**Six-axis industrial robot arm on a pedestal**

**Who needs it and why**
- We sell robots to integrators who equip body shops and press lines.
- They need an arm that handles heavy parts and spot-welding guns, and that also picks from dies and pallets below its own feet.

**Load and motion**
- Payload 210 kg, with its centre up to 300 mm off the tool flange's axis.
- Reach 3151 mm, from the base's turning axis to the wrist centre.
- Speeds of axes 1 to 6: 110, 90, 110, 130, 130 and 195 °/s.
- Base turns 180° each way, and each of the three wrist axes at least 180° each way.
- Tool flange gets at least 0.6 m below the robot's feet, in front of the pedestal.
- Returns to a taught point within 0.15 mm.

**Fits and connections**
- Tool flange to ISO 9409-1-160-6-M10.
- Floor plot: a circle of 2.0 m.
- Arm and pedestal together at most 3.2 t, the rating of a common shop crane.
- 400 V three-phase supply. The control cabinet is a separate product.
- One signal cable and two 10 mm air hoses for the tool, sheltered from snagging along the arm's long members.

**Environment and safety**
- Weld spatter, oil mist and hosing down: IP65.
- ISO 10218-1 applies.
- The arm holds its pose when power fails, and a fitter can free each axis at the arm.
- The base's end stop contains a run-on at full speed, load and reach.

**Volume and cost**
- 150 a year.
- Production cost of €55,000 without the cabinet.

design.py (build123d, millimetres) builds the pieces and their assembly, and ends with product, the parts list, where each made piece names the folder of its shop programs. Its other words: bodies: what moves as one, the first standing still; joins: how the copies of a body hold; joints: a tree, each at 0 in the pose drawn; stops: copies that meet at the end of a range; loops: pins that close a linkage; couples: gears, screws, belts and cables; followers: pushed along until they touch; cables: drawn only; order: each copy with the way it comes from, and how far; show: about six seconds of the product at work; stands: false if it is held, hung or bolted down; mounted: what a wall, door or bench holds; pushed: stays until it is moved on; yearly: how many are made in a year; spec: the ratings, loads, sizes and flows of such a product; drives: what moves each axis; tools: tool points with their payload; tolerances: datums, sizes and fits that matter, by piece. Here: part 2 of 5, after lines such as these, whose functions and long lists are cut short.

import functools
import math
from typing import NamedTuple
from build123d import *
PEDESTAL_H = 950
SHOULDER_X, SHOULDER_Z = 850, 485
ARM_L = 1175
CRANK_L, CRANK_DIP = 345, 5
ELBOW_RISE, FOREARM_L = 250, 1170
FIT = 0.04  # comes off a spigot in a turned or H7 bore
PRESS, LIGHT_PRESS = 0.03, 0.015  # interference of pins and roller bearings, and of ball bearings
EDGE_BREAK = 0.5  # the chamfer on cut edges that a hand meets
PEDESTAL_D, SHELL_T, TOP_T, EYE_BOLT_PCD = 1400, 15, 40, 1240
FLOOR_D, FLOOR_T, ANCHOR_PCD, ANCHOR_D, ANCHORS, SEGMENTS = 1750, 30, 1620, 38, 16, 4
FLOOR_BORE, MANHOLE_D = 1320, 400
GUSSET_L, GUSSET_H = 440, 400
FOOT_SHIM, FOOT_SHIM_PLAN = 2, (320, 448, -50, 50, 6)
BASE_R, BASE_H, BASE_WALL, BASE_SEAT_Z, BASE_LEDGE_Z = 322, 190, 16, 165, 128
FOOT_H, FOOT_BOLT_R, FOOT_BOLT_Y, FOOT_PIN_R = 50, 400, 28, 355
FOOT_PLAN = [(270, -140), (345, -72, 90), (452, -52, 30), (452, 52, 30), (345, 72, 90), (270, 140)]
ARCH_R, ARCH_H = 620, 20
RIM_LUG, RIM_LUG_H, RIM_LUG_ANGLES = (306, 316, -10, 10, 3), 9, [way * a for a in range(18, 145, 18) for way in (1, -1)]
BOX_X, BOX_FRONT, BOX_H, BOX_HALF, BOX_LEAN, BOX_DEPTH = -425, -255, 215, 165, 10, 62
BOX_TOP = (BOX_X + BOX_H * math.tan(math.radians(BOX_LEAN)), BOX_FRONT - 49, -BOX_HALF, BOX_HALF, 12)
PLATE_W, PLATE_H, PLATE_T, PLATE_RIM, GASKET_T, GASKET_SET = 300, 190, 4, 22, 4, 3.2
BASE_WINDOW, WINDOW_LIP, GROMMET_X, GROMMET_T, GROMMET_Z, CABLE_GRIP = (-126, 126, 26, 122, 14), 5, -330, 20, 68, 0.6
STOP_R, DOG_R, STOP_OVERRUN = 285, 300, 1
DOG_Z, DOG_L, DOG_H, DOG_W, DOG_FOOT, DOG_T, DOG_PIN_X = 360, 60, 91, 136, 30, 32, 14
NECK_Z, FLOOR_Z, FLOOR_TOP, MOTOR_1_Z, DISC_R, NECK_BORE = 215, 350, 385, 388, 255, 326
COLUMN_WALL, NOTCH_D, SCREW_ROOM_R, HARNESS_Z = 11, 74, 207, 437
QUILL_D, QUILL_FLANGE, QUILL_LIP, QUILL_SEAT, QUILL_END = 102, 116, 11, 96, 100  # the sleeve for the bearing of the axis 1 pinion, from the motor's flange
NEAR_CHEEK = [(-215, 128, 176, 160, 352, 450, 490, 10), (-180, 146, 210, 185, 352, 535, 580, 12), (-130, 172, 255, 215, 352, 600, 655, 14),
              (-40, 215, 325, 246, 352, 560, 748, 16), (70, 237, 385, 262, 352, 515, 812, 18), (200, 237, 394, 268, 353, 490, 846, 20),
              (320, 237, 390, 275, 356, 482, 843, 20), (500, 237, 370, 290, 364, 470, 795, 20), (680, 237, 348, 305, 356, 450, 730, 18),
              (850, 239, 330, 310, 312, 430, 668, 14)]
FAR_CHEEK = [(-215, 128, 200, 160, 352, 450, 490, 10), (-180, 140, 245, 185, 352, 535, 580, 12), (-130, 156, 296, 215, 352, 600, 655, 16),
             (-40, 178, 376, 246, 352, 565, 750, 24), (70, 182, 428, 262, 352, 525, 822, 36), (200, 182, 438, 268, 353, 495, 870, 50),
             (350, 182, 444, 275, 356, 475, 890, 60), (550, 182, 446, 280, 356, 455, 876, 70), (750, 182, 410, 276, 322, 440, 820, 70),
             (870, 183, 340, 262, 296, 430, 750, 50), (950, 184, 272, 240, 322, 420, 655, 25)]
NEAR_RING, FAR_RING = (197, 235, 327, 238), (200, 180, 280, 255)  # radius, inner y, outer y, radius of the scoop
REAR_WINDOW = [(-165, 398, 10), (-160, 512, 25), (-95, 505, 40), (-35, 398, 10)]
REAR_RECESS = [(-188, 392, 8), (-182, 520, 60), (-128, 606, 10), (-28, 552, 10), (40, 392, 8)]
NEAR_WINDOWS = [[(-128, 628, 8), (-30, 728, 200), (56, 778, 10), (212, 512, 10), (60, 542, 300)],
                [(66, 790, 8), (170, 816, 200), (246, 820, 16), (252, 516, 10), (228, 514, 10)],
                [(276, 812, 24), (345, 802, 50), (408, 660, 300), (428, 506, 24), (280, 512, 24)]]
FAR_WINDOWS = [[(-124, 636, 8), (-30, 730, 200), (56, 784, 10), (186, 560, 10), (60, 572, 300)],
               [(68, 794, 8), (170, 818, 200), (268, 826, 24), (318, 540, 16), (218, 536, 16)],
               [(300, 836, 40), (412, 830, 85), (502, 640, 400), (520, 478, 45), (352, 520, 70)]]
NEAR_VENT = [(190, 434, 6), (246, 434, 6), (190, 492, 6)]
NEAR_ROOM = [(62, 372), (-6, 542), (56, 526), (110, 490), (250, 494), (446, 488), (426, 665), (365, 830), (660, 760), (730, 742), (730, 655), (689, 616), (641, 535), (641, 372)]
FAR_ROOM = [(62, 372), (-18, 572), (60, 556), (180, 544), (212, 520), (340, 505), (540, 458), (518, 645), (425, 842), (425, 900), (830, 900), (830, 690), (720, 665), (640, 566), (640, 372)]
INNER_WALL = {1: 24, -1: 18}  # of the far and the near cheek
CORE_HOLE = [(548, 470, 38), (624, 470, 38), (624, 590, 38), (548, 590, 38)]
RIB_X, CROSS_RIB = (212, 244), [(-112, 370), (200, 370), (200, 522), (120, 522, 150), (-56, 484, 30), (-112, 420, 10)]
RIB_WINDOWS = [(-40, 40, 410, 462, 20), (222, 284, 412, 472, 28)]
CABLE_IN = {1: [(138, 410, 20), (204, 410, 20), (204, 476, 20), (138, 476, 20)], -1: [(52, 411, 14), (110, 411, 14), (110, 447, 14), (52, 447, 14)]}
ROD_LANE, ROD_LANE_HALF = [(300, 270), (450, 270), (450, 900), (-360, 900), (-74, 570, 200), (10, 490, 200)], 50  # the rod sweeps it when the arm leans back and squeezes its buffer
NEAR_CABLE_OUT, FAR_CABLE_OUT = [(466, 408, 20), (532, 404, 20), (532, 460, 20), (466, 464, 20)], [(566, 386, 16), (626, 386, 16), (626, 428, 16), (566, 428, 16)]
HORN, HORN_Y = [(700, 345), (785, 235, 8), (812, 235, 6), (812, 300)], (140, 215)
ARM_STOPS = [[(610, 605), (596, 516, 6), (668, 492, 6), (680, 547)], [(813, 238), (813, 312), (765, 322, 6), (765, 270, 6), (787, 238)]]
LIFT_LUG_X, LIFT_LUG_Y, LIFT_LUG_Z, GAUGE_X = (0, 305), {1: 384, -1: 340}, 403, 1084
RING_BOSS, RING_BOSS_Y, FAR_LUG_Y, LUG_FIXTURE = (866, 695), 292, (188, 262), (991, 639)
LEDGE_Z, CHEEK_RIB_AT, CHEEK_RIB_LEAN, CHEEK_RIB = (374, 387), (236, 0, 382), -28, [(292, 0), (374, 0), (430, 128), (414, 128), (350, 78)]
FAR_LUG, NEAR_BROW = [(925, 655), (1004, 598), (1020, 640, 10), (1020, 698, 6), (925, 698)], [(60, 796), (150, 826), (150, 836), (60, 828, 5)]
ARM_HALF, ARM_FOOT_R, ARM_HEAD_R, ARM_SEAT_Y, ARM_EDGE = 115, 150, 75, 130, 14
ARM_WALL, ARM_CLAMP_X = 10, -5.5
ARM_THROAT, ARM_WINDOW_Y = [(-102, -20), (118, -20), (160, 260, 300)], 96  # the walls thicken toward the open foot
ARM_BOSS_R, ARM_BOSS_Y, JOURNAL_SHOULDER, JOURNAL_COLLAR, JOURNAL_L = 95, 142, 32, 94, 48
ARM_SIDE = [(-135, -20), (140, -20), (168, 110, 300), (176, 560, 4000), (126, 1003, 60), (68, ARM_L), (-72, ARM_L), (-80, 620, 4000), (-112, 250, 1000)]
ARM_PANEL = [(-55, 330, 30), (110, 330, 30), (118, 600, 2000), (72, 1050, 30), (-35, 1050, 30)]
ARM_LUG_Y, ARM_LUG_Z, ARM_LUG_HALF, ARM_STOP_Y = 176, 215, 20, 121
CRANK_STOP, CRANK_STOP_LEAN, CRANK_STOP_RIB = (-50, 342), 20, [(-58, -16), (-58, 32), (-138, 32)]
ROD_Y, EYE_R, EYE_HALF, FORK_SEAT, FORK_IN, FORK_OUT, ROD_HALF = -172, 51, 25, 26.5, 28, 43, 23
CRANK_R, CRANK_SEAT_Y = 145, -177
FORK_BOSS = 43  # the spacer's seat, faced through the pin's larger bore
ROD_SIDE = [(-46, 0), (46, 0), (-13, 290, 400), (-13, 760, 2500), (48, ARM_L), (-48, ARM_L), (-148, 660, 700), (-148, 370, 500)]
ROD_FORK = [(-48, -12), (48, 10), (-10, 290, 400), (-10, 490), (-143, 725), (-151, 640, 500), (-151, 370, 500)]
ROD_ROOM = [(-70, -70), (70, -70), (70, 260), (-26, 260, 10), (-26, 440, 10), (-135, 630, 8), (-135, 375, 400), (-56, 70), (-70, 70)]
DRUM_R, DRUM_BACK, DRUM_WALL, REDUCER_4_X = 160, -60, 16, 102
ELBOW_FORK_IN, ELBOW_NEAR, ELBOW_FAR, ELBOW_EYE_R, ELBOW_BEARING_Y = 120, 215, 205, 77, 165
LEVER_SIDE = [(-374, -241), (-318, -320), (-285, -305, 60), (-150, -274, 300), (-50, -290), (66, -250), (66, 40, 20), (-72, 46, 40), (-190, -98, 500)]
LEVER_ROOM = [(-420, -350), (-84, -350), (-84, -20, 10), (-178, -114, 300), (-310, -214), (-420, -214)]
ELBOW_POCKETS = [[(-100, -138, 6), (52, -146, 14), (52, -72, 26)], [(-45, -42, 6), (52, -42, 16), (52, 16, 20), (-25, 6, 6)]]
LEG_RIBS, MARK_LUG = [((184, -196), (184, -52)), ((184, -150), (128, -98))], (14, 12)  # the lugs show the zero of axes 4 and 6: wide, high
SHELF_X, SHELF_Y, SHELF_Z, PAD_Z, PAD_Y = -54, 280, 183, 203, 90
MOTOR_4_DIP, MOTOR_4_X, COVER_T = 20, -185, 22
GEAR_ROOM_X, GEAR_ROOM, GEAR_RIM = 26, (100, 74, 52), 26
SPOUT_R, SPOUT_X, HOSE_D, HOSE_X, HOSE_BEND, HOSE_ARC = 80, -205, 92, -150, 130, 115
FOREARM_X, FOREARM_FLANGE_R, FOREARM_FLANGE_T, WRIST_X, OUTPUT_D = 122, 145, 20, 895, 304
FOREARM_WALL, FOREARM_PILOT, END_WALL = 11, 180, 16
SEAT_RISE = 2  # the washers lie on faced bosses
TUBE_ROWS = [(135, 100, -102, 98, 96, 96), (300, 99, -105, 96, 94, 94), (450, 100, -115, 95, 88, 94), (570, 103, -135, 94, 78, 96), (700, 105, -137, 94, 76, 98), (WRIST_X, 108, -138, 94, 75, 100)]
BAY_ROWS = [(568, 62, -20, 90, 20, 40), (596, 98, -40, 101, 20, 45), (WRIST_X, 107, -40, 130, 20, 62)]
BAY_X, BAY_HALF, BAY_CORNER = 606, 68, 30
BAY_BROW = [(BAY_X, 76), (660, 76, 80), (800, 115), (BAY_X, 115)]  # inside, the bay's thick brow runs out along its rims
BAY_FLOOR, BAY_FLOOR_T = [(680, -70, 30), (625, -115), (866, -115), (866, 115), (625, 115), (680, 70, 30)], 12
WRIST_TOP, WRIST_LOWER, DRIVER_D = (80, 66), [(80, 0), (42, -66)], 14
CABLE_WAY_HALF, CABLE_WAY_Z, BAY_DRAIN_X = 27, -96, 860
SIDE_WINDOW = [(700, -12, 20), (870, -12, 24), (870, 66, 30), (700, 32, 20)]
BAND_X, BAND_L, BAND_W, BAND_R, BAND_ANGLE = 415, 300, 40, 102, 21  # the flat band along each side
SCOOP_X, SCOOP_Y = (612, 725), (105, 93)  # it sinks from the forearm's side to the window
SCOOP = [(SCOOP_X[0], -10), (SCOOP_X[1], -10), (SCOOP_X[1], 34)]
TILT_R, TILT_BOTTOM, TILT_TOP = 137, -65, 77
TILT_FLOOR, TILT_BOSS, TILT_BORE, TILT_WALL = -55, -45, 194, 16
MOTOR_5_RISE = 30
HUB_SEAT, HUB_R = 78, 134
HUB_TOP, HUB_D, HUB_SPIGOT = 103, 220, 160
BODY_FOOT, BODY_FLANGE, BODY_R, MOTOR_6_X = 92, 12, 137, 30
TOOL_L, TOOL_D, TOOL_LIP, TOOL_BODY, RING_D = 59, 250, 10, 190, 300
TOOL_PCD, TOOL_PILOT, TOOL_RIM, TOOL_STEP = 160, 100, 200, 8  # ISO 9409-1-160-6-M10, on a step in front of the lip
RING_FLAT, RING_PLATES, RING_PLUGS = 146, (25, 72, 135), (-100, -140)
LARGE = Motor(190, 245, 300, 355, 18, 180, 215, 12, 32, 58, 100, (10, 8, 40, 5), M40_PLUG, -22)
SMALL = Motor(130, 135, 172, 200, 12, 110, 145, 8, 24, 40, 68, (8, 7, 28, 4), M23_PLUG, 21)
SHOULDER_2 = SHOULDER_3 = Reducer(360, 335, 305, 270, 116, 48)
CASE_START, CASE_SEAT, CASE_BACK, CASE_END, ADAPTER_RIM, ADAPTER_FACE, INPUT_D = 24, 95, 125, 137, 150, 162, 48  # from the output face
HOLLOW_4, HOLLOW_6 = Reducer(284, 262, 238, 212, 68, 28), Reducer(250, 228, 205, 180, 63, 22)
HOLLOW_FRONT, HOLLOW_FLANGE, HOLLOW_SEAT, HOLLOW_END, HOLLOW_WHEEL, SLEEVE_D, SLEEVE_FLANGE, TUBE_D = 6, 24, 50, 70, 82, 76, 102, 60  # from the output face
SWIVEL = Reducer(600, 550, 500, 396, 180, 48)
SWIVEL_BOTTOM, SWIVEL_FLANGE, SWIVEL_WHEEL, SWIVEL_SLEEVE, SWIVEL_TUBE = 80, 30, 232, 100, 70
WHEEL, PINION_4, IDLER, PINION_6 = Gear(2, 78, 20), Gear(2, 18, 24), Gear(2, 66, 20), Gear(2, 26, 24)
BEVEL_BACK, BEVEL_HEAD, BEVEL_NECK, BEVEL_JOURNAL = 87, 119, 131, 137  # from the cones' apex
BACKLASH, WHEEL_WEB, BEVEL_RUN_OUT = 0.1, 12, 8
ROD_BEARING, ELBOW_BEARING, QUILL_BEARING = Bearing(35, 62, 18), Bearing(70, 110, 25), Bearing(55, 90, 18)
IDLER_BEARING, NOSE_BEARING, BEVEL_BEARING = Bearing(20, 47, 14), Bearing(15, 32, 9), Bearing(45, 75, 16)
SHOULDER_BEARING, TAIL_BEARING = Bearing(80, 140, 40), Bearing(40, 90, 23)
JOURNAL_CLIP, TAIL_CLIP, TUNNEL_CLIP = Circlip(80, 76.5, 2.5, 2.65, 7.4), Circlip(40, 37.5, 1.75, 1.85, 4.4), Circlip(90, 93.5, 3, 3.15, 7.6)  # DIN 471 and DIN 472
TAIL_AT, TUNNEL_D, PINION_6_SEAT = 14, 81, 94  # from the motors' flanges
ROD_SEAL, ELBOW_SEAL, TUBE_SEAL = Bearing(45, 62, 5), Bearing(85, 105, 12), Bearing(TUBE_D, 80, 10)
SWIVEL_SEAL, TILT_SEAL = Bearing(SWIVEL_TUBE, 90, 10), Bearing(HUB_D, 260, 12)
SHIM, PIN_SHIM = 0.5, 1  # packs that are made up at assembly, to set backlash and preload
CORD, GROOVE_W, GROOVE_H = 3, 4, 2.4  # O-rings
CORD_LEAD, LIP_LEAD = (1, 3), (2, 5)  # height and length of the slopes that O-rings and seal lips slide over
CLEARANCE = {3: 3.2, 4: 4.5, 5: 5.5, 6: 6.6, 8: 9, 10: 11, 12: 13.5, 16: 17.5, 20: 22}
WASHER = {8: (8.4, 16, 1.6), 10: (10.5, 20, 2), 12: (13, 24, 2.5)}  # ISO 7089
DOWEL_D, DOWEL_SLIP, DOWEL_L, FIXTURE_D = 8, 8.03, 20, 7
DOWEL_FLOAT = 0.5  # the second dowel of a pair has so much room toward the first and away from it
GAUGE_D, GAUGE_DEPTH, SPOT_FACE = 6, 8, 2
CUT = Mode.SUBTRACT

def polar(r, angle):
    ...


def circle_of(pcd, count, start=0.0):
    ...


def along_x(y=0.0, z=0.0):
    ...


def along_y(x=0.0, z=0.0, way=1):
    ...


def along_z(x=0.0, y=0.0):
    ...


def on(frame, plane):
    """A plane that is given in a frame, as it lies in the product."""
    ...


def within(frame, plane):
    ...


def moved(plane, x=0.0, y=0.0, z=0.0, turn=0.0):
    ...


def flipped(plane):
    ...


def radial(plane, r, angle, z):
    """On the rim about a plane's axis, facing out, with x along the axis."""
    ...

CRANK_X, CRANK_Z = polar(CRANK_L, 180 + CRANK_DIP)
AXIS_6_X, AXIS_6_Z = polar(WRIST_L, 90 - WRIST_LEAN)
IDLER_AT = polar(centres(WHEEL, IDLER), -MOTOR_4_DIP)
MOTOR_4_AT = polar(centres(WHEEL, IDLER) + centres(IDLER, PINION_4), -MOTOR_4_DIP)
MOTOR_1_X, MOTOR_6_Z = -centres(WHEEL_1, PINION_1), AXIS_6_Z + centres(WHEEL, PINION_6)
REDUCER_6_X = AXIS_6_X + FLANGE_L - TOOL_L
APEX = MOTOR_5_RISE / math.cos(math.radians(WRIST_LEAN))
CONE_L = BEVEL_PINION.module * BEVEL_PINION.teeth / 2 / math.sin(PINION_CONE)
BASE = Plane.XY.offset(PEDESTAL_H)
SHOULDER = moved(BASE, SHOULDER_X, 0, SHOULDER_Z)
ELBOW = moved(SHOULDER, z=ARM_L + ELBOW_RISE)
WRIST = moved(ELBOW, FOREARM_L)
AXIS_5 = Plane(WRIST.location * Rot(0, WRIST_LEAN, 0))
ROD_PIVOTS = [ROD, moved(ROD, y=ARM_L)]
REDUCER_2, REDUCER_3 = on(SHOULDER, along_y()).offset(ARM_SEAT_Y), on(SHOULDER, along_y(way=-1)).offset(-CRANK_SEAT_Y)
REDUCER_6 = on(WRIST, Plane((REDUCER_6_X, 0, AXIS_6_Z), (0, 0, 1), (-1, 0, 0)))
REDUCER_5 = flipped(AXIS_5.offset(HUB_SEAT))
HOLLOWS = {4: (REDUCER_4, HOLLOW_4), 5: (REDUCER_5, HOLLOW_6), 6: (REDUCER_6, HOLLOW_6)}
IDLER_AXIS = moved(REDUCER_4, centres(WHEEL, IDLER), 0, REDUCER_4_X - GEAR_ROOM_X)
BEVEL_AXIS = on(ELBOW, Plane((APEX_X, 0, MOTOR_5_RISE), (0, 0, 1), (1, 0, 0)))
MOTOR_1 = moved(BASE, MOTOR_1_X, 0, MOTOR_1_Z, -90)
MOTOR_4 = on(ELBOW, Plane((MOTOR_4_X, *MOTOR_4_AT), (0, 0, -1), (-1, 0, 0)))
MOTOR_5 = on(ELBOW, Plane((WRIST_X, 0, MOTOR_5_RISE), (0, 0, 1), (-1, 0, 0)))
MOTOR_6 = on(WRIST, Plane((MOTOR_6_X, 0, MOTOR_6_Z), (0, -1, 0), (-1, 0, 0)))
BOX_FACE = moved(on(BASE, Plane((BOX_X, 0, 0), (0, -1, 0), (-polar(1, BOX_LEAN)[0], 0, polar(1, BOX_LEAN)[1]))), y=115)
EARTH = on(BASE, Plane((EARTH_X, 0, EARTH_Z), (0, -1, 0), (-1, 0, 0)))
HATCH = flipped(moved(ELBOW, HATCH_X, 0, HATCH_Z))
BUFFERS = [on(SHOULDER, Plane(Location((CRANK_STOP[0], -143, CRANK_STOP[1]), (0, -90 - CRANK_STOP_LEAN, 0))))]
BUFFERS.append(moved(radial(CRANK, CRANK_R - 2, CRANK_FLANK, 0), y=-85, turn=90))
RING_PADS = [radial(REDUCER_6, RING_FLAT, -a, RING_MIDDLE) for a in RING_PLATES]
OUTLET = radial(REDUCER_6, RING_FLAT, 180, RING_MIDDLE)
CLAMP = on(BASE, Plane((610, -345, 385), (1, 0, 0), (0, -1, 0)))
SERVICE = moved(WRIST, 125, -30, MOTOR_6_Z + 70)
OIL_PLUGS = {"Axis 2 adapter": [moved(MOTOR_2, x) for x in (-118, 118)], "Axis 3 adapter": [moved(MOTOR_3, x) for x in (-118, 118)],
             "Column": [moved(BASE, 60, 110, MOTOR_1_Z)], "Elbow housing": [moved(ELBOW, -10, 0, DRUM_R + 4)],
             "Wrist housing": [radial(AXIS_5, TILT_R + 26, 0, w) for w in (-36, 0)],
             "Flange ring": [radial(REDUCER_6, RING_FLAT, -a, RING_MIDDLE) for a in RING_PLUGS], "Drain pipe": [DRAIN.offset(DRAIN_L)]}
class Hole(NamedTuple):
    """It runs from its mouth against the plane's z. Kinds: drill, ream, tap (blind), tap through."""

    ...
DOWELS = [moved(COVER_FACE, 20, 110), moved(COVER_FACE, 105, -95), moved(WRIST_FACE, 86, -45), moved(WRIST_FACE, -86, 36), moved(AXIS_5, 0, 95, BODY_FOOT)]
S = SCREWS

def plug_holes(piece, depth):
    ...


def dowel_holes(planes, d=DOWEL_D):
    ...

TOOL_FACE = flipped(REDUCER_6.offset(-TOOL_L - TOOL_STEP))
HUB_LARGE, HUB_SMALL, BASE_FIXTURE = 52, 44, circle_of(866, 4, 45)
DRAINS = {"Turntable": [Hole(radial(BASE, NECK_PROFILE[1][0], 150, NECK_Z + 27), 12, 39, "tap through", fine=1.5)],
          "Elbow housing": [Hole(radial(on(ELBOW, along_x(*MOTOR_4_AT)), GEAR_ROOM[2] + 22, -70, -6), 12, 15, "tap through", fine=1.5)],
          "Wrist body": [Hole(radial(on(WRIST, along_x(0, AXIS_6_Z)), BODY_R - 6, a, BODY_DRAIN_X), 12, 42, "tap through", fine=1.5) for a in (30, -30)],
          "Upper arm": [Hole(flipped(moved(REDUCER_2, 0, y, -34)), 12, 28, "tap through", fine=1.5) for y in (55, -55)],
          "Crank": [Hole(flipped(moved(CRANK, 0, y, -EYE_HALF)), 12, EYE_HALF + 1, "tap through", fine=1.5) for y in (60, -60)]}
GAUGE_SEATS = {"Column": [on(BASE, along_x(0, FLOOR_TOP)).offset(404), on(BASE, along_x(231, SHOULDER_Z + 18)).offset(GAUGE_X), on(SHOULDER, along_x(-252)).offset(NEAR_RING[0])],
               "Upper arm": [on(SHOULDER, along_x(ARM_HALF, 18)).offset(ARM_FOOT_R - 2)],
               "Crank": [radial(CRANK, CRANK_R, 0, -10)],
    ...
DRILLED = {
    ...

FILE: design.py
    "Bevel wheel": (AXIS_5.offset(APEX), S["Bevel wheel screw"].clear(start=SHIM)),
    "Bevel shim": (REDUCER_5.offset(HOLLOW_WHEEL), S["Bevel wheel screw"].clear(end=SHIM)),
    "Tilt hub": (AXIS_5, S["Axis 5 output screw"].clear() + S["Wrist body screw"].tapped(through=BODY_FOOT - HUB_SEAT) + dowel_holes(DOWELS[4:])),
    "Hatch cover": (HATCH, S["Hatch screw"].clear()),
    "Wrist body": (WRIST, [h._replace(mouth=flipped(h.mouth.offset(-h.depth))) for h in S["Wrist body screw"].clear()] + dowel_holes([flipped(DOWELS[4])], DOWEL_SLIP)
                   + S["Axis 6 case screw"].tapped() + S["Small motor screw"].tapped(1) + S["Clamp screw"].tapped(1) + DRAINS["Wrist body"]),
    "Tool flange": (REDUCER_6, S["Axis 6 output screw"]._replace(sunk=TOOL_L + TOOL_STEP - 25).clear() + S["Flange ring screw"].tapped(through=TOOL_LIP)
                    + [Hole(moved(TOOL_FACE, x, y), 10, 18, "tap") for x, y in circle_of(TOOL_PCD, 6, 30)] + [Hole(moved(TOOL_FACE, TOOL_PCD / 2), 10, 12, "ream")]
                    + [Hole(OUTLET.offset(TOOL_BODY / 2 - RING_FLAT), 20, 68)]),
    "Flange ring": (REDUCER_6, S["Flange ring screw"].clear() + [h for k in range(3) for h in S["Blanking plate screw"].tapped(k)]
                    + [h._replace(depth=14, kind="tap") for h in plug_holes("Flange ring", 0)] + [Hole(OUTLET, 25, 14, "tap", fine=1.5), Hole(OUTLET, 20, RING_FLAT - TOOL_BODY / 2 + 2)]),
    "Blanking plate": (RING_PADS[0], S["Blanking plate screw"].clear()),
    "Cable clamp": (CLAMP, S["Clamp screw"].clear()),
    "Service socket": (SERVICE, S["Clamp screw"].clear(1)),
}


def slot_mouth(first, second):
    return within(ELBOW, Plane(second.origin, first.origin - second.origin, -second.z_dir))


# One dowel centres each of these pieces in a reamed hole, and the other clocks it in a slot: its mouth and depth
DOWEL_SLOTS = {"Gear cover": (slot_mouth(*DOWELS[:2]), DOWEL_L / 2 + 1), "Forearm": (slot_mouth(*DOWELS[2:4]), END_WALL)}
DOWEL_SLOT = [(way * DOWEL_FLOAT, 0, DOWEL_SLIP / 2) for way in (-1, 1)]
OPEN_COUNTERBORES = ("Base", "Axis 2 adapter", "Axis 3 adapter", "Tool flange")  # their mouths are broken


def holes_of(piece):
    """A piece's holes in its own coordinates."""
    frame, holes = DRILLED.get(piece, (Plane.XY, []))
    gauged = [Hole(p, GAUGE_D, GAUGE_DEPTH, "ream") for p in GAUGE_SEATS.get(piece, [])]
    return [h._replace(mouth=within(frame, h.mouth)) for h in holes + gauged]


class Bore(NamedTuple):
    """A stepped bore that runs from its mouth against the plane's z: (diameter, depth) for each step; an O-ring enters the step that is sealed."""

    mouth: Plane
    steps: list
    sealed: int = 0


def shoulder_bore(frame, size, ring):
    depth = ring[2] - abs(frame.origin.Y)
    return Bore(within(BASE, frame.offset(depth)), [(size.flange + 1, depth - CASE_SEAT), (size.pilot, ring[2] - ring[1])])


def hollow_bore(frame, reducer, size):
    return Bore(within(frame, flipped(reducer.offset(HOLLOW_FRONT))), [(size.flange + 2, HOLLOW_SEAT - HOLLOW_FRONT), (size.pilot, HOLLOW_END)], 1)


TILT = within(ELBOW, AXIS_5)
BODY_TILT = within(WRIST, AXIS_5)
JOURNAL_D, JOURNAL_GROOVE = SHOULDER_BEARING.bore + PRESS, JOURNAL_SHOULDER + SHOULDER_BEARING.width
JOURNAL = [(JOURNAL_COLLAR, EYE_HALF, JOURNAL_SHOULDER), (JOURNAL_D, JOURNAL_SHOULDER, JOURNAL_GROOVE), (JOURNAL_CLIP.groove, JOURNAL_GROOVE, JOURNAL_GROOVE + JOURNAL_CLIP.slot),
           (JOURNAL_D, JOURNAL_GROOVE + JOURNAL_CLIP.slot, JOURNAL_SHOULDER + JOURNAL_L)]
BODY_ROOM_X = REDUCER_6_X - HOLLOW_WHEEL - WHEEL.width - 6
# The castings' machined bores, in their own coordinates
BORES = {
    "Base": [Bore(Plane.XY.offset(BASE_H), [(SWIVEL.flange + 2, BASE_H - BASE_SEAT_Z), (SWIVEL.pilot, BASE_H - BASE_LEDGE_Z)])],
    "Column": [shoulder_bore(REDUCER_2, SHOULDER_2, FAR_RING), shoulder_bore(REDUCER_3, SHOULDER_3, NEAR_RING),
               Bore(within(BASE, MOTOR_1), [(LARGE.pilot, 5), (QUILL_FLANGE + 2, QUILL_LIP), (QUILL_D, MOTOR_1_Z - FLOOR_Z + 5)]),
               Bore(Plane.XY.offset(MOTOR_1_Z), [(SWIVEL_SEAL.outside, SWIVEL_SEAL.width), (SWIVEL_TUBE + 6, MOTOR_1_Z - FLOOR_Z)])],
    "Upper arm": [Bore(along_y().offset(ARM_SEAT_Y + 6), [(SHOULDER_2.carrier, 6)]), Bore(along_y(way=-1).offset(ARM_BOSS_Y), [(SHOULDER_BEARING.outside, ARM_BOSS_Y - ARM_WINDOW_Y)]),
                  *[Bore(along_y(0, ARM_L, way).offset(ARM_HALF + 2), [(ELBOW_BEARING.bore, 62)]) for way in (1, -1)]],
    "Crank": [Bore(Plane.XY.offset(EYE_HALF), [(SHOULDER_3.carrier, EYE_HALF + CRANK_SEAT_Y - ROD_Y)]),
              Bore(along_z(CRANK_X, CRANK_Z).offset(EYE_HALF), [(ROD_BEARING.outside - PRESS, EYE_HALF - 2), (55, EYE_HALF + 2)]),
              Bore(flipped(along_z(CRANK_X, CRANK_Z)).offset(EYE_HALF), [(ROD_BEARING.outside - PRESS, EYE_HALF - 2)])],
    "Rod": [Bore(Plane.XY.offset(FORK_OUT), [(ROD_SEAL.bore, FORK_OUT + FORK_SEAT), (ROD_BEARING.bore, 2 * FORK_OUT)]),
            Bore(along_z(0, ARM_L).offset(EYE_HALF), [(ROD_BEARING.outside - PRESS, EYE_HALF - 2), (55, EYE_HALF + 2)]),
            Bore(flipped(along_z(0, ARM_L)).offset(EYE_HALF), [(ROD_BEARING.outside - PRESS, EYE_HALF - 2)])],
    "Elbow housing": [hollow_bore(ELBOW, *HOLLOWS[4]),
                      *[Bore(along_y(0, -ELBOW_RISE, way).offset(y + 3), [(ELBOW_BEARING.outside, y + 8 - ELBOW_BEARING_Y), (ELBOW_SEAL.outside, y - 1 - ELBOW_FORK_IN), (ELBOW_SEAL.bore + 1, y + 3 - ELBOW_FORK_IN)])
                        for way, y in ((-1, ELBOW_NEAR), (1, ELBOW_FAR))],
                      Bore(within(ELBOW, ROD_PIVOTS[1].offset(FORK_OUT)), [(ROD_SEAL.bore, FORK_OUT + FORK_SEAT), (ROD_BEARING.bore, 2 * FORK_OUT)]),
                      Bore(within(ELBOW, IDLER_AXIS), [(32, SPOT_FACE), (IDLER_BEARING.bore, 17)]),
                      Bore(flipped(along_x(*MOTOR_4_AT).offset(GEAR_ROOM_X)), [(NOSE_BEARING.outside - LIGHT_PRESS, NOSE_BEARING.width), (26, NOSE_BEARING.width + 3)])],
    "Gear cover": [Bore(along_x().offset(DRUM_BACK), [(TUBE_SEAL.outside, TUBE_SEAL.width)]), Bore(along_x(*IDLER_AT).offset(DRUM_BACK), [(IDLER_BEARING.bore, 13)]),
                   Bore(within(ELBOW, MOTOR_4), [(SMALL.pilot, 5)]), Bore(flipped(along_x().offset(HOSE_X)), [(HOSE_D + 0.5, 30)])],
    "Forearm": [Bore(flipped(along_x().offset(FOREARM_X)), [(FOREARM_PILOT, 8)])],
    "Wrist housing": [Bore(TILT.offset(TILT_TOP), [(TILT_SEAL.outside, TILT_SEAL.width), (HOLLOW_6.flange + 2, TILT_TOP - HUB_SEAT + HOLLOW_SEAT), (HOLLOW_6.pilot, TILT_TOP - HUB_SEAT + HOLLOW_END + 1)], 2),
                      Bore(TILT.offset(TILT_BOSS), [(TUBE_SEAL.outside, TUBE_SEAL.width)]), Bore(within(ELBOW, MOTOR_5), [(SMALL.pilot, 5)]),
                      Bore(within(ELBOW, MOTOR_5).offset(-5), [(TAIL_BEARING.outside, TAIL_AT + TAIL_BEARING.width - 5)]),
                      Bore(within(ELBOW, flipped(BEVEL_AXIS)).offset(BEVEL_JOURNAL + 22), [(BEVEL_BEARING.outside, 24)])],  # the tail bearing locates the pinion, and this one floats
    "Wrist body": [hollow_bore(WRIST, *HOLLOWS[6]), Bore(along_x(0, AXIS_6_Z).offset(BODY_ROOM_X), [(TUBE_SEAL.outside, TUBE_SEAL.width)]),
                   Bore(within(WRIST, MOTOR_6), [(SMALL.pilot, 5)]), Bore(within(WRIST, MOTOR_6).offset(22 - PINION_6_SEAT), [(BEVEL_BEARING.outside, 24)]),
                   Bore(flipped(BODY_TILT.offset(BODY_FOOT)), [(HUB_SPIGOT, HUB_TOP - BODY_FOOT + 1)])],
}


# ================================================================ Sketches and features
def outline(points):
    """A face in XY through corners (x, y) or (x, y, corner radius)."""
    spots, edges, ends = [Vector(*p[:2]) for p in points], [], []
    for k, p in enumerate(points):
        here = spots[k]
        back, ahead = (spots[k - 1] - here).normalized(), (spots[(k + 1) % len(spots)] - here).normalized()
        if len(p) < 3 or not p[2]:
            ends.append((here, None, here))
            continue
        half = math.acos(back.dot(ahead)) / 2
        leg = p[2] / math.tan(half)
        ends.append((here + back * leg, here + (back + ahead).normalized() * (p[2] / math.sin(half) - p[2]), here + ahead * leg))
    for (start, middle, end), following in zip(ends, ends[1:] + ends[:1]):
        if middle is not None:
            edges.append(Edge.make_three_point_arc(start, middle, end))
        if (following[0] - end).length > 1e-6:
            edges.append(Edge.make_line(end, following[0]))
    return Face(Wire(edges))


def inset(points, wall):
    """The corners of a counter-clockwise outline, moved in by a wall."""
    out = []
    for before, p, after in zip(points[-1:] + points[:-1], points, points[1:] + points[:1]):
        a, b = (Vector(*p[:2]) - Vector(*before[:2])).normalized(), (Vector(*after[:2]) - Vector(*p[:2])).normalized()
        shift = Vector(-a.Y - b.Y, a.X + b.X) * (wall / (1 + a.dot(b)))
        out.append((p[0] + shift.X, p[1] + shift.Y, max(p[2] - math.copysign(1, a.cross(b).Z) * wall, 2) if len(p) > 2 and p[2] else 0))
    return out


def box(x0, x1, y0, y1, r=0.0):
    return [(x0, y0, r), (x1, y0, r), (x1, y1, r), (x0, y1, r)]


def centred(w, h, r=0.0):
    return box(-w / 2, w / 2, -h / 2, h / 2, r)


def belt(circles):
    """The face inside a band that runs counter-clockwise round circles (x, y, r)."""
    runs = []
    for (x0, y0, r0), (x1, y1, r1) in zip(circles, circles[1:] + circles[:1]):
        runs.append(math.degrees(math.atan2(y1 - y0, x1 - x0) - math.acos((r0 - r1) / math.hypot(x1 - x0, y1 - y0))))
    rim = lambda c, a: Vector(c[0], c[1]) + Vector(*polar(c[2], a))
    edges = []
    for k, c in enumerate(circles):
        a, b = runs[k - 1], runs[k]
        edges += [Edge.make_three_point_arc(rim(c, a), rim(c, a + (b - a) % 360 / 2), rim(c, b)), Edge.make_line(rim(c, b), rim(circles[(k + 1) % len(circles)], b))]
    return Face(Wire(edges))


def pad(plane, sketch, start, end, edge=0.0, mode=Mode.ADD):
    """Extrudes a sketch between two heights over a plane, with both rims rounded."""
    face = plane.offset(start) * (sketch if isinstance(sketch, Face) else outline(sketch))
    with BuildPart(mode=Mode.PRIVATE) as feature:
        extrude(face, end - start, dir=plane.z_dir)
        if edge:
            fillet([e for f in feature.faces().filter_by(plane) for e in f.edges()], edge)
    add(feature.part, mode=mode)


def side_pad(sketch, y0, y1, edge=0.0, mode=Mode.ADD):
    pad(Plane.XZ, sketch, -y0, -y1, edge, mode)


def drafted(plane, sketch, height, edge, draft=1.5, both=False):
    """Extrudes a sketch from the parting with draft, and rounds the far rim."""
    face = sketch if isinstance(sketch, Face) else outline(sketch)
    with BuildPart(mode=Mode.PRIVATE) as feature:
        extrude(face if face.normal_at().Z > 0 else -face, height, taper=draft)
        if edge:
            fillet(feature.faces().sort_by(Axis.Z)[-1].edges(), edge)
        if both:
            mirror(about=Plane.XY)
    add(plane * feature.part)


def turned(profile, plane=Plane.XY, mode=Mode.ADD):
    """Revolves a profile of (radius, height) about a plane's z."""
    revolve(on(plane, Plane.XZ) * outline(profile), Axis(plane.origin, plane.z_dir), mode=mode)


def barrel(plane, d, start, end, edge=0.0, mode=Mode.ADD):
    turned([(0, start), (d / 2, start, edge), (d / 2, end, edge), (0, end)], plane, mode)


def blend(radius):
    """Rounds the seam where the last feature meets the rest."""
    fillet(edges(Select.NEW), radius)


def break_rims(*planes):
    """Chamfers the outlines of the faces that lie in these planes."""
    chamfer([e for p in planes for f in faces().filter_by(p) if abs(p.to_local_coords(f.center()).Z) < 0.01 for e in f.outer_wire().edges()], EDGE_BREAK)


def stepped(outside, inside=(), lead=0.5):
    """A turned profile from runs (diameter, from, to) that rise along the axis, with a lead-in chamfer on each outer corner."""
    inside = inside or [(0, outside[0][1], outside[-1][2])]
    spots = [Vector(d / 2, z) for d, *ends in outside for z in ends] + [Vector(d / 2, z) for d, *ends in inside for z in ends][::-1]
    out = []
    for before, p, after in zip(spots[-1:] + spots[:-1], spots, spots[1:] + spots[:1]):
        a, b = p - before, after - p
        broken = lead and p.X > 0 and a.cross(b).Z > 0 and min(a.length, b.length) > 2.5 * lead
        out += [p - a.normalized() * lead, p + b.normalized() * lead] if broken else [p]
    return [(p.X, p.Y) for p in out]


def grooved(d, start, end, at):
    """The runs of a spigot with an O-ring groove."""
    return [(d - FIT, start, at - GROOVE_W / 2), (d - 2 * GROOVE_H, at - GROOVE_W / 2, at + GROOVE_W / 2), (d - FIT, at + GROOVE_W / 2, end)]


def led_in(profile, d, z, lead):
    """A turned profile with a long slope in place of its corner at a diameter and a height."""
    corner = Vector(d / 2, z)
    near = [k for k, p in enumerate(profile) if (Vector(*p) - corner).length < 1.1]
    ways = [(Vector(*profile[k % len(profile)]) - corner).normalized() for k in (near[0] - 1, near[-1] + 1)]
    return [*profile[:near[0]], *((corner.X + way.X * lead[0], corner.Y + way.Y * lead[1]) for way in ways), *profile[near[-1] + 1:]]


def sunk_profile(steps, lead=0.0):
    tops = [0] + [depth for _, depth in steps[:-1]]
    walls = [p for (d, depth), top in zip(steps, tops) for p in ((d / 2, -top), (d / 2, -depth))]
    mouth = [(walls[0][0] + lead, 0), (walls[0][0], -lead)] if lead else walls[:1]
    return [(0, 0), *mouth, *walls[1:], (0, -steps[-1][1])]


def bore(piece):
    for b in BORES[piece]:
        profile = sunk_profile(b.steps, 0.5)
        turned(led_in(profile, b.steps[b.sealed][0], -b.steps[b.sealed - 1][1], CORD_LEAD) if b.sealed else profile, b.mouth, CUT)


def drill(piece):
    tools = []
    for h in holes_of(piece):
        steps = [h.sunk] * bool(h.sunk[0]) + [(h.d, h.depth)]
        if h.kind == "tap":
            steps.append((h.d - h.pitch, h.depth + 2 * h.pitch))
        lead = EDGE_BREAK if h.sunk[0] and piece in OPEN_COUNTERBORES else 0
        tools.append(h.mouth * Solid.revolve(Plane.XZ * outline(sunk_profile(steps, lead)), 360, Axis.Z))
    if tools:
        add(tools, mode=CUT)


def evenly(rows, count):
    """Rows at even steps, on curves that pass through the given ones and never overshoot them."""
    steps = [math.hypot(b[0] - a[0], max(abs(v - u) for u, v in zip(a[1:], b[1:])) / 2) for a, b in zip(rows, rows[1:])]
    rates = [[(v - u) / h for u, v in zip(a, b)] for a, b, h in zip(rows, rows[1:], steps)]
    slopes = [rates[0], *([2 * p * q / (p + q) if p * q > 0 else 0 for p, q in zip(a, b)] for a, b in zip(rates, rates[1:])), rates[-1]]
    out = []
    for i in range(count):
        s, k = i * sum(steps) / (count - 1), 0
        while k < len(steps) - 1 and s > steps[k]:
            s, k = s - steps[k], k + 1
        t, h = s / steps[k], steps[k]
        out.append([(1 + 2 * t) * (1 - t) ** 2 * a + t * (1 - t) ** 2 * h * p + t * t * (3 - 2 * t) * b + t * t * (t - 1) * h * q for a, b, p, q in zip(rows[k], rows[k + 1], slopes[k], slopes[k + 1])])
    return out


def cheek_sections(rows, way, wall=0.0, inner_wall=0.0):
    return [along_x().offset(x) * outline([(way * (inner + inner_wall), bottom + wall, 6), (way * max(foot - wall / 3, inner + inner_wall + wall), bottom + wall, 6), (way * (outer - wall), crease + wall / 3, 14),
                                           (way * (outer - wall - 3), top - wall, max(r - wall, 6)), (way * (inner + inner_wall), top - wall, 10)])
            for x, inner, outer, foot, bottom, crease, top, r in evenly(rows, 22)[4 if wall else 0:]]


def arm_section(x, half, bottom, top, below, above, wall=0.0):
    w, z0, z1 = half - wall, bottom + wall, top - wall
    return along_x().offset(x) * outline([(-w, z0, below - wall), (w, z0, below - wall), (w, z1, above - wall), (-w, z1, above - wall)])


def half_tooth(r, module, teeth, shift=0.0):
    """Half the angle, in degrees, that a 20 degree involute tooth spans at a radius."""
    pressure, pitch_r = math.radians(20), module * teeth / 2
    here = math.acos(min(pitch_r * math.cos(pressure) / r, 1))
    thick = module * (math.pi / 2 + 2 * shift * math.tan(pressure)) - BACKLASH
    return math.degrees(thick / 2 / pitch_r + math.tan(pressure) - pressure - math.tan(here) + here)


def tip_d(gear):
    return gear.module * (gear.teeth + 2)

def tooth_gap(module, teeth, shift=0.0, dedendum=1.25):
    """One flank of the gap that lies on +x, from its root to past the tips."""
    pitch_r = module * teeth / 2
    root, tip = pitch_r + (shift - dedendum) * module, pitch_r + (shift + 1.1) * module
    foot = max(root + 0.1 * module, pitch_r * math.cos(math.radians(20)))
    return [polar(r, 180 / teeth - half_tooth(r, module, teeth, shift)) for r in (root, *(foot + (tip - foot) * (k / 5) ** 1.5 for k in range(6)))]


def gap_face(flank):
    a, b = [Vector(x, y) for x, y in flank], [Vector(x, -y) for x, y in flank]
    over = Vector(2, 0)
    lines = [(a[0], a[1]), (a[-1], a[-1] + over), (a[-1] + over, b[-1] + over), (b[-1] + over, b[-1]), (b[1], b[0]), (b[0], a[0])]
    return Face(Wire([Edge.make_spline(a[1:]), Edge.make_spline(b[1:]), *(Edge.make_line(p, q) for p, q in lines)]))


def spur_teeth(gear, start):
    gap = Solid.extrude(Pos(0, 0, start) * gap_face(tooth_gap(gear.module, gear.teeth)), (0, 0, gear.width))
    add([Rot(0, 0, 360 * (k + 0.5) / gear.teeth) * gap for k in range(gear.teeth)], mode=CUT)


def on_cone(cone, distance, height):
    """Radius and z of a point over a pitch cone whose apex is the origin; height is as at the large end."""
    h = height * distance / CONE_L
    return distance * math.sin(cone) + h * math.cos(cone), h * math.sin(cone) - distance * math.cos(cone)


def bevel_flank(gear, cone, shift):
    """A gap's flank at the large end: (height over the pitch cone, half width)."""
    teeth = gear.teeth / math.cos(cone)
    return [(x - gear.module * teeth / 2, y) for x, y in tooth_gap(gear.module, teeth, shift, 1.2)]


def bevel_teeth(gear, cone, shift, first):
    ends = []
    for distance in (CONE_L - gear.width - BEVEL_RUN_OUT, CONE_L + 4):
        r, z = on_cone(cone, distance, 0)
        flank = [(h * distance / CONE_L, y * distance / CONE_L) for h, y in bevel_flank(gear, cone, shift)]
        ends.append((Plane((r, 0, z), (math.cos(cone), 0, math.sin(cone)), (-r, 0, -z)) * gap_face(flank)).outer_wire())
    gap = Solid.make_loft(ends, ruled=True)
    add([Rot(0, 0, 360 * (k + first) / gear.teeth) * gap for k in range(gear.teeth)], mode=CUT)


# ================================================================ Pedestal
def make_pedestal_top():
    with BuildPart() as top:
        turned(box(MANHOLE_D / 2, PEDESTAL_D / 2, -TOP_T, 0))
        chamfer(top.faces().sort_by(Axis.Z)[-1].edges(), EDGE_BREAK)
        drill("Pedestal top")
    return top.part


def make_pedestal_shell():
    with BuildPart() as shell:
        revolve(Plane.XZ * outline(box(PEDESTAL_D / 2 - SHELL_T, PEDESTAL_D / 2, FLOOR_T, PEDESTAL_H - FOOT_SHIM - TOP_T)), Axis.Z, 180)
    return shell.part


def make_floor_segment():
    with BuildPart() as segment:
        revolve(Plane.XZ * outline(box(FLOOR_BORE / 2, FLOOR_D / 2, 0, FLOOR_T)), Axis.Z, 360 / SEGMENTS)
        with BuildSketch():
            with PolarLocations(ANCHOR_PCD / 2, ANCHORS, 180 / ANCHORS):
                Circle(ANCHOR_D / 2)
        extrude(amount=FLOOR_T, mode=CUT)
        chamfer(segment.faces().sort_by(Axis.Z)[-1].edges().filter_by(GeomType.CIRCLE), EDGE_BREAK)
    return segment.part


def make_pedestal_gusset():
    with BuildPart() as gusset:
        pad(Plane.XY, [(0, -25), (-25, 0), (-GUSSET_L, 0), (-GUSSET_L, -50), (-50, -GUSSET_H), (0, -GUSSET_H)], 0, SHELL_T)
    return gusset.part


def make_foot_shim():
    """Its slots pass the foot's screws and pin, so that it slides in from outside."""
    with BuildPart() as shim:
        pad(Plane.XY, box(*FOOT_SHIM_PLAN), 0, FOOT_SHIM)
        for x, y in ((FOOT_BOLT_R, FOOT_BOLT_Y), (FOOT_PIN_R, 0), (FOOT_BOLT_R, -FOOT_BOLT_Y)):
            pad(Plane.XY, belt([(0, y, CLEARANCE[20] / 2), (x, y, CLEARANCE[20] / 2)]), 0, FOOT_SHIM, mode=CUT)
    return shim.part


# ================================================================ Castings
@functools.cache
def base_skin():
    with BuildPart() as base:
        turned([(0, 0), (BASE_R, 0), (BASE_R - 5, BASE_H, 4), (0, BASE_H)], moved(Plane.XY, turn=180))
        for angle in range(45, 360, 90):
            drafted(moved(Plane.XY, turn=angle), FOOT_PLAN, FOOT_H, 6, 3)
            blend(12)
        loft([outline(box(BOX_X, BOX_FRONT, -BOX_HALF - 5, BOX_HALF + 5, 12)), Pos(0, 0, BOX_H) * outline(box(*BOX_TOP))])
        blend(6)
        turned([(0, BASE_H), (SWIVEL.flange / 2 + 5, BASE_H), (SWIVEL.flange / 2 + 7, BOX_H), (0, BOX_H)], mode=CUT)
        # Pad for the zero block
        loft([outline(box(280, BASE_R + 12, -75, 75, 6)), Pos(0, 0, BASE_H) * outline(box(285, BASE_R + 7, -68, 68, 6))])
        blend(12)
        with BuildPart():
            for angle in RIM_LUG_ANGLES:
                drafted(moved(Plane.XY, z=BASE_H - 3, turn=angle), box(*RIM_LUG), RIM_LUG_H + 3, 1.5, 3)
    return base.part


@functools.cache
def base_room():
    with BuildPart() as room:
        turned([(0, -20), (BASE_R - BASE_WALL, -20), (BASE_R - BASE_WALL - 4, BASE_LEDGE_Z, 10), (0, BASE_LEDGE_Z)])
        pad(within(BASE, BOX_FACE), centred(PLATE_W - 2 * PLATE_RIM, PLATE_H - 2 * PLATE_RIM, 14), -BOX_DEPTH, 20)
        barrel(within(BASE, EARTH), 18, -8, 0, mode=CUT)
        pad(along_x(), inset(box(*BASE_WINDOW), WINDOW_LIP), BOX_X + 50, GROMMET_X)
        pad(along_x(), box(*BASE_WINDOW), GROMMET_X, -250)
        for angle in (0, 90, 270):
            arch = on(moved(Plane.XY, turn=angle), along_x())
            pad(arch, [(-230, -20), (230, -20), (0, ARCH_H + 12, ARCH_R)], 200, BASE_R + 25)
        for spot in BASE_FIXTURE:
            barrel(along_z(*spot), 22, -20, 6)
    return room.part


@functools.cache
def base_casting():
    with BuildPart() as base:
        add(base_skin())
        add(base_room(), mode=CUT)
    return base.part


def cheek(rows, way, ring, windows, room, outer_openings):
    """One side of the column: a ribbed box that ends in the ring for a shoulder reducer."""
    radius, inner, outer, scoop = ring
    axis = along_y(SHOULDER_X, SHOULDER_Z, way)
    with BuildPart() as hollow:
        loft(cheek_sections(rows, way, COLUMN_WALL, INNER_WALL[way]), ruled=True)
        side_pad([(x, z, 8) for x, z in room], 0, way * 500, mode=Mode.INTERSECT)
        barrel(axis, 2 * (scoop + COLUMN_WALL), outer - 2 - COLUMN_WALL, 600, 20, CUT)
        barrel(Plane.XY, 2 * (SCREW_ROOM_R + COLUMN_WALL), FLOOR_Z, 900, mode=CUT)
        pad(along_x(), box(0, 500, FLOOR_Z, 600), *RIB_X, mode=CUT)
    with BuildPart() as side:
        loft(cheek_sections(rows, way))
        barrel(axis, 2 * scoop, outer - 2, 600, 12, CUT)
        barrel(moved(axis, turn=100 * way), 2 * radius, inner, outer, 1.5)
        with BuildPart(mode=CUT):
            for window in (*windows, REAR_WINDOW):
                side_pad(window, 0, way * 500)
        with BuildPart(mode=CUT):
            side_pad(REAR_RECESS, way * 100, way * 500)
            barrel(Plane.XY, 2 * DISC_R - 14, 300, 700, mode=CUT)
        add(hollow.part, mode=CUT)
        with BuildPart(mode=CUT):
            for opening in (CORE_HOLE, CABLE_IN[way]):
                side_pad(opening, way * (inner - 5), way * (inner + INNER_WALL[way] + 10))
            for opening in outer_openings:
                side_pad(opening, way * 260, way * 500)
            barrel(Plane.XY, 2 * SCREW_ROOM_R, FLOOR_TOP, 900)
    return side.part


@functools.cache
def column_casting():
    with BuildPart() as column:
        barrel(Plane.XY, 2 * DISC_R, FLOOR_Z, FLOOR_TOP, 5)
        pad(Plane.XY, [(60, -245), (400, -250), (400, 200), (60, 200)], FLOOR_Z + 11, FLOOR_TOP)
        pad(along_z(DOG_R), centred(DOG_L + 8, DOG_W + 8, 6), DOG_Z, MOTOR_1_Z)
        turned(box(NECK_BORE / 2 - 14, (NECK_BORE - FIT) / 2, FLOOR_Z - 5, FLOOR_Z))
        # The far cheek's two ribs and the near cheek's haunch
        with BuildPart():
            side_pad(box(64, 200, FLOOR_TOP - 10, 407, 8), -243, ROD_Y + ROD_LANE_HALF - 6)
            barrel(Plane.XY, 2 * SCREW_ROOM_R + 2, FLOOR_Z, 500, mode=CUT)
        pad(along_x(), CROSS_RIB, *RIB_X)
        side_pad(box(382, 404, FLOOR_Z + 9, 416, 8), -112, 191)
        pad(along_z(MOTOR_1_X), centred(LARGE.square + 16, LARGE.square + 10, 20), FLOOR_Z + 8, MOTOR_1_Z)
        barrel(Plane.XY, SWIVEL_SEAL.outside + 20, FLOOR_TOP - 5, MOTOR_1_Z)
        barrel(within(BASE, OIL_PLUGS["Column"][0]), 30, -8, 0)
        add(cheek(NEAR_CHEEK, -1, NEAR_RING, NEAR_WINDOWS, NEAR_ROOM, [NEAR_CABLE_OUT, NEAR_VENT]))
        add(cheek(FAR_CHEEK, 1, FAR_RING, FAR_WINDOWS, FAR_ROOM, [FAR_CABLE_OUT]))
        for window in RIB_WINDOWS:
            pad(along_x(), box(*window), *RIB_X, mode=CUT)
        with BuildPart():  # lugs, ledges and pads
            for way in (1, -1):
                for x, root in zip(LIFT_LUG_X, (226, 288)):
                    side_pad(box(x - 20, x + 20, LIFT_LUG_Z - 30, LIFT_LUG_Z + 24, 6), way * root, way * LIFT_LUG_Y[way])
                pad(Plane.XY, [(x, way * y) for x, y in (*zip(LIFT_LUG_X, (262, 296)), *((x, LIFT_LUG_Y[way] - 8) for x in LIFT_LUG_X[::-1]))], *LEDGE_Z)
            pad(on(Plane(Location(CHEEK_RIB_AT, (0, CHEEK_RIB_LEAN, 0))), along_x()), CHEEK_RIB, -6, 6)
            side_pad(FAR_LUG, *FAR_LUG_Y, 3)
            side_pad(NEAR_BROW, -372, -250, 3)
            # The stops of axis 2, and the pads for its setting gauges
            side_pad(HORN, *HORN_Y)
            for stop in ARM_STOPS:
                side_pad(stop, ARM_STOP_Y, FAR_RING[1] + 10)
            side_pad([(1030, 462), (GAUGE_X, 485, 8), (GAUGE_X, 531, 8), (1025, 553)], 200, 262, 4)
            side_pad(box(880, 1004, 590, 652, 6), -290, -245, 4)
            barrel(along_y(*RING_BOSS, -1), 52, 243, RING_BOSS_Y, 5)
            side_pad(box(-22, 32, 768, 812, 6), -290, -250, 4)
            pad(within(BASE, CLAMP), centred(56, 50, 6), -42, 0)
        side_pad(ROD_LANE, ROD_Y - ROD_LANE_HALF, ROD_Y + ROD_LANE_HALF, mode=CUT)
        barrel(along_z(MOTOR_1_X), QUILL_D - 8, FLOOR_Z - 10, MOTOR_1_Z, mode=CUT)
    return column.part


@functools.cache
def upper_arm_skin():
    with BuildPart() as arm:
        drafted(Plane.XZ, ARM_SIDE, ARM_HALF, ARM_EDGE, 1.2, both=True)
        turned([(0, -ARM_HALF - 10), (ARM_FOOT_R - 3, -ARM_HALF - 10, 5), (ARM_FOOT_R, 0), (ARM_FOOT_R - 3, ARM_SEAT_Y + 6, 3), (92, ARM_SEAT_Y + 6), (80, ARM_SEAT_Y - 6), (0, ARM_SEAT_Y - 6)], along_y())
        turned([(0, ARM_HALF), (ARM_BOSS_R + 2, ARM_HALF), (ARM_BOSS_R, ARM_BOSS_Y, 4), (0, ARM_BOSS_Y)], along_y(way=-1))
        head = [(ARM_HEAD_R - 2.5, ARM_HALF, 5), (47, ARM_HALF), (45, ARM_HALF + 2), (0, ARM_HALF + 2)]
        turned([*((r, -y, *edge) for r, y, *edge in head[::-1]), (ARM_HEAD_R, 0), *head], along_y(0, ARM_L))
        with BuildPart(mode=CUT):
            drafted(Plane.XZ.offset(-ARM_HALF - 1), ARM_PANEL, 4, 0, 45)
        side_pad(box(-ARM_LUG_HALF, ARM_LUG_HALF, ARM_LUG_Z - 46, ARM_LUG_Z + 46, 5), ARM_HALF - 5, ARM_LUG_Y)
        pad(within(SHOULDER, BUFFERS[0]), box(-62, 72, -24, 38, 8), -45, 0)
        blend(5)
        pad(within(SHOULDER, BUFFERS[0]), CRANK_STOP_RIB, -32, -18)
    return arm.part


@functools.cache
def upper_arm_room():
    """The hollow, open at the foot and the head for the harness."""
    with BuildPart() as room:
        side_pad(ARM_THROAT + inset(ARM_SIDE, ARM_WALL + 1)[3:], ARM_WALL - ARM_HALF, ARM_HALF - ARM_WALL - 1, 8)
        for way in (1, -1):  # thick walls from the foot to the buffers' lugs, and round the elbow shaft
            pad(along_x(), [(way * ARM_WINDOW_Y, -30), (way * ARM_HALF, -30), (way * ARM_HALF, ARM_LUG_Z + 130), (way * ARM_WINDOW_Y, ARM_LUG_Z + 55)], -200, 200, mode=CUT)
            barrel(along_y(0, ARM_L, way), 2 * ARM_HEAD_R - 10, 55, 200, mode=CUT)
        pad(along_x(), box(-ARM_WINDOW_Y, ARM_WINDOW_Y, -220, 48, 40), -200, 200)
        pad(along_x(), box(-55, 55, ARM_L + 36, ARM_L + 120, 14), -20, 110)
        pad(along_x(), box(-55, 55, ARM_L - 95, ARM_L + 120, 14), -120, 48)
        barrel(along_y(way=-1), SHOULDER_BEARING.outside - 6, 60, ARM_BOSS_Y + 10)
    return room.part


@functools.cache
def upper_arm_casting():
    with BuildPart() as arm:
        add(upper_arm_skin())
        add(upper_arm_room(), mode=CUT)
    return arm.part


@functools.cache
def crank_casting():
    with BuildPart() as crank:
        drafted(Plane.XY, belt([(0, 0, CRANK_R), (CRANK_X, CRANK_Z, EYE_R)]), EYE_HALF, 3, 2, both=True)
        for face in (Plane.XY, flipped(Plane.XY)):
            dip = 180 + CRANK_DIP * face.z_dir.Z
            with BuildPart(mode=CUT):
                drafted(face.offset(-EYE_HALF - 1), belt([(*polar(200, dip), 52), (*polar(255, dip), 38)]), 16, 5, 10)
        turned([(0, 0.5), (70, 0.5, 3), (80, EYE_HALF), (0, EYE_HALF)], mode=CUT)
    return crank.part


@functools.cache
def rod_skin():
    with BuildPart() as rod:
        drafted(Plane.XY, ROD_SIDE, ROD_HALF, 5, 2, both=True)
        with BuildPart():
            drafted(Plane.XY, ROD_FORK, FORK_OUT - 1, 0, 2, both=True)
            # The slanted shoulder where the fork thins to the blade
            (x0, y0), (x1, y1) = ROD_FORK[3:5]
            shoulder = Plane((x0, y0, 0), (0, 0, 1), (x1 - x0, y1 - y0, 0))
            for way in (1, -1):
                pad(shoulder, [(way * (ROD_HALF - 8), 4), (way * (FORK_OUT + 2), -26), (way * (FORK_OUT + 2), 4)], -80, 360, mode=CUT)
        for y, half in ((0, FORK_OUT), (ARM_L, EYE_HALF)):
            turned([(0, -half), (EYE_R - 1.5, -half, 2), (EYE_R, 0), (EYE_R - 1.5, half, 2), (0, half)], moved(along_z(0, y), turn=-90 if y else 90))
    return rod.part


@functools.cache
def rod_casting():
    with BuildPart() as rod:
        add(rod_skin())
        pad(Plane.XY, ROD_ROOM, -FORK_IN, FORK_IN, mode=CUT)
        barrel(Plane.XY, FORK_BOSS, -FORK_IN, -FORK_SEAT)
    return rod.part


def gear_case(rim):
    """The outline round the three gears of axis 4."""
    return belt([(0, 0, GEAR_ROOM[0] + rim), (*MOTOR_4_AT, GEAR_ROOM[2] + 8 + rim)])


@functools.cache
def elbow_housing_casting():
    front = REDUCER_4_X - HOLLOW_FRONT
    with BuildPart() as housing:
        turned([(0, DRUM_BACK + 3), (DRUM_R, DRUM_BACK + 3, 2.5), (DRUM_R, front, 4), (0, front)], along_x())
        # The two pads that carry the forearm's extra load
        for y in (PAD_Y, -PAD_Y):
            pad(along_z(28, y), centred(112, 40, 8), 105, PAD_Z)
            blend(6)
        pad(along_x(), gear_case(GEAR_RIM), DRUM_BACK, -30)
        pad(along_x(), gear_case(14), -50, GEAR_ROOM_X + 12, 9)
        blend(8)
        for spot in (IDLER_AT, MOTOR_4_AT):
            barrel(along_x(*spot), 62, GEAR_ROOM_X - 10, GEAR_ROOM_X + 26, 8)
            blend(3)
        # The lever for the rod, and the fork round the upper arm
        side_pad(LEVER_SIDE, -ELBOW_NEAR, ROD_Y + FORK_OUT, 5)
        pad(along_x(), [(3 - ELBOW_NEAR, 20), (-110, 20), (-110, 114), (3 - ELBOW_NEAR, 38, 10)], DRUM_BACK + 10, 52, 4)
        blend(6)
        barrel(within(ELBOW, ROD_PIVOTS[1]), 2 * EYE_R, -FORK_OUT, FORK_OUT)
        side_pad([(-56, -ELBOW_RISE), (66, -ELBOW_RISE), (66, -30, 20), (42, -30), (30, -135), (-56, -135)], ELBOW_FORK_IN + 4, ELBOW_FAR - 14, 5)
        pad(along_x(), box(-150, 150, -168, -40, 6), 48, 64)
        for way, y in ((-1, ELBOW_NEAR), (1, ELBOW_FAR)):
            barrel(along_y(0, -ELBOW_RISE, way), 2 * ELBOW_EYE_R, ELBOW_FORK_IN, y + 3, 2)
            blend(2.5)
        for pocket in ELBOW_POCKETS:
            side_pad(pocket, -ELBOW_NEAR - 10, -DRUM_R - 6, 4, CUT)
            blend(4)
        for start, end in LEG_RIBS:
            pad(along_x(), belt([(*start, 6), (*end, 6)]), 60, 78, 2)
        pad(radial(along_x(), DRUM_R, 0, 80), centred(24, MARK_LUG[0]), -6, MARK_LUG[1], 2)
        # The ribbed shelf
        pad(along_x(), [(40, -60), (SHELF_Y, -60), (SHELF_Y, SHELF_Z, 10), (40, SHELF_Z, 10)], SHELF_X, SHELF_X + 12)
        pad(Plane.XY, [(SHELF_X + 4, 60), (0, 60), (0, 110), (SHELF_X + 16, SHELF_Y - 4), (SHELF_X + 4, SHELF_Y - 4)], SHELF_Z - 14, SHELF_Z - 2)
        pad(Plane(Rot(32, 0, 0)), [(SHELF_X + 4, 150), (10, 150), (SHELF_X + 15, 318), (SHELF_X + 4, 318)], -6, 6)
        barrel(within(ELBOW, OIL_PLUGS["Elbow housing"][0]), 30, -12, 0)
        # Rooms
        barrel(along_x(), 2 * (DRUM_R - DRUM_WALL), DRUM_BACK + 28, GEAR_ROOM_X, 8, CUT)
        pad(along_x(), gear_case(0), DRUM_BACK, GEAR_ROOM_X, mode=CUT)
        side_pad(LEVER_ROOM, ROD_Y - FORK_IN, ROD_Y + FORK_IN, mode=CUT)
        barrel(within(ELBOW, ROD_PIVOTS[1]), FORK_BOSS, -FORK_IN, -FORK_SEAT)
    return housing.part


@functools.cache
def gear_cover_casting():
    back = DRUM_BACK - COVER_T
    with BuildPart() as cover:
        pad(along_x(), gear_case(GEAR_RIM), back, DRUM_BACK)
        turned([(0, SPOUT_X), (SPOUT_R, SPOUT_X, 3), (SPOUT_R + 2, back - 18, 4), (SPOUT_R + 18, back - 14, 6), (SPOUT_R + 20, back), (0, back)], along_x())
        pad(along_x(*MOTOR_4_AT), centred(SMALL.square + 2, SMALL.square + 2, 22), MOTOR_4_X, MOTOR_4_X + 30)
        barrel(along_x(*MOTOR_4_AT), SMALL.square, MOTOR_4_X + 10, back)
        blend(3)
        turned([(0, SPOUT_X), (SPOUT_R - 8, SPOUT_X), (SPOUT_R - 9, HOSE_X, 5), (36, HOSE_X), (36, HOSE_X + 40), (60, HOSE_X + 44, 4), (60, back - 2, 4), (34, back), (34, DRUM_BACK), (0, DRUM_BACK)], along_x(), CUT)
        barrel(along_x(*MOTOR_4_AT), 96, MOTOR_4_X, DRUM_BACK, mode=CUT)
    return cover.part


@functools.cache
def forearm_casting():
    face = FOREARM_X + FOREARM_FLANGE_T
    end_wall, floor = WRIST_X - END_WALL, MOTOR_5_RISE - BAY_HALF
    with BuildPart() as room:
        loft([arm_section(BAY_X, *BAY_ROWS[1][1:], FOREARM_WALL + 1), arm_section(*BAY_ROWS[2], FOREARM_WALL + 1)])
        side_pad(BAY_BROW, -150, 150, mode=CUT)
        loft([arm_section(*row, FOREARM_WALL) for row in evenly(TUBE_ROWS, 12)])
        pad(along_x(), centred(400, 400), face + 8, end_wall, mode=Mode.INTERSECT)
        pad(Plane.XY, BAY_FLOOR, floor - BAY_FLOOR_T, floor, 4, CUT)
        blend(5)
        for way in (1, -1):
            side_pad(inset(SCOOP, -8), way * (SCOOP_Y[1] - 5), way * 150, mode=CUT)
    with BuildPart() as forearm:
        loft([arm_section(*row) for row in evenly(TUBE_ROWS, 12)])
        loft([arm_section(*row) for row in BAY_ROWS], ruled=True)
        blend(14)
        turned([(0, FOREARM_X), (FOREARM_FLANGE_R, FOREARM_X), (FOREARM_FLANGE_R, face, 3), (108, face, 8), (92, face + 40), (0, face + 40)], moved(along_x(), turn=45))
        blend(30)
        for angle in range(0, 360, 90):
            pad(Plane(Rot(angle, 0, 0)), [(face - 4, 92), (face + 140, 92), (face - 4, FOREARM_FLANGE_R - 8)], -6, 6)
            blend(3)
        pad(radial(along_x(), FOREARM_FLANGE_R, 0, face - 6), centred(20, MARK_LUG[0]), -8, MARK_LUG[1] + 6, 2)
        for angle in (BAND_ANGLE, 180 - BAND_ANGLE):
            drafted(radial(along_x(), BAND_R - 9, angle, BAND_X), centred(BAND_L, BAND_W, 8), 9, 1.5, 8)
        add(room.part, mode=CUT)
        with BuildPart():
            for s in (S["Forearm screw"], S["Wrist screw"]):
                for seat in s.seats():
                    turned(stepped([(WASHER[s.size][1] + 2, -SEAT_RISE - 1, 0)], lead=EDGE_BREAK), within(ELBOW, seat.offset(-s.washer)))
        barrel(along_x(), FOREARM_PILOT - 6, FOREARM_X, face + 10, mode=CUT)
        pad(Plane.XY, box(BAY_X + 2, WRIST_X + 30, -BAY_HALF, BAY_HALF, BAY_CORNER), floor, 200, mode=CUT)
        pad(along_x(), box(-CABLE_WAY_HALF, CABLE_WAY_HALF, CABLE_WAY_Z, 0, 25), end_wall - 5, WRIST_X, mode=CUT)
        side_pad(SIDE_WINDOW, -150, 150, mode=CUT)
        for way in (1, -1):
            with BuildPart(mode=CUT):
                side_pad(SCOOP, 0, way * 150)
                pad(Plane.XY, [*((x, way * y) for x, y in zip(SCOOP_X, SCOOP_Y)), (SCOOP_X[1], way * 140)], -50, 50, mode=Mode.INTERSECT)
            barrel(along_x(way * WRIST_TOP[0], WRIST_TOP[1]), DRIVER_D, TUBE_ROWS[1][0], end_wall - 20, mode=CUT)
    return forearm.part
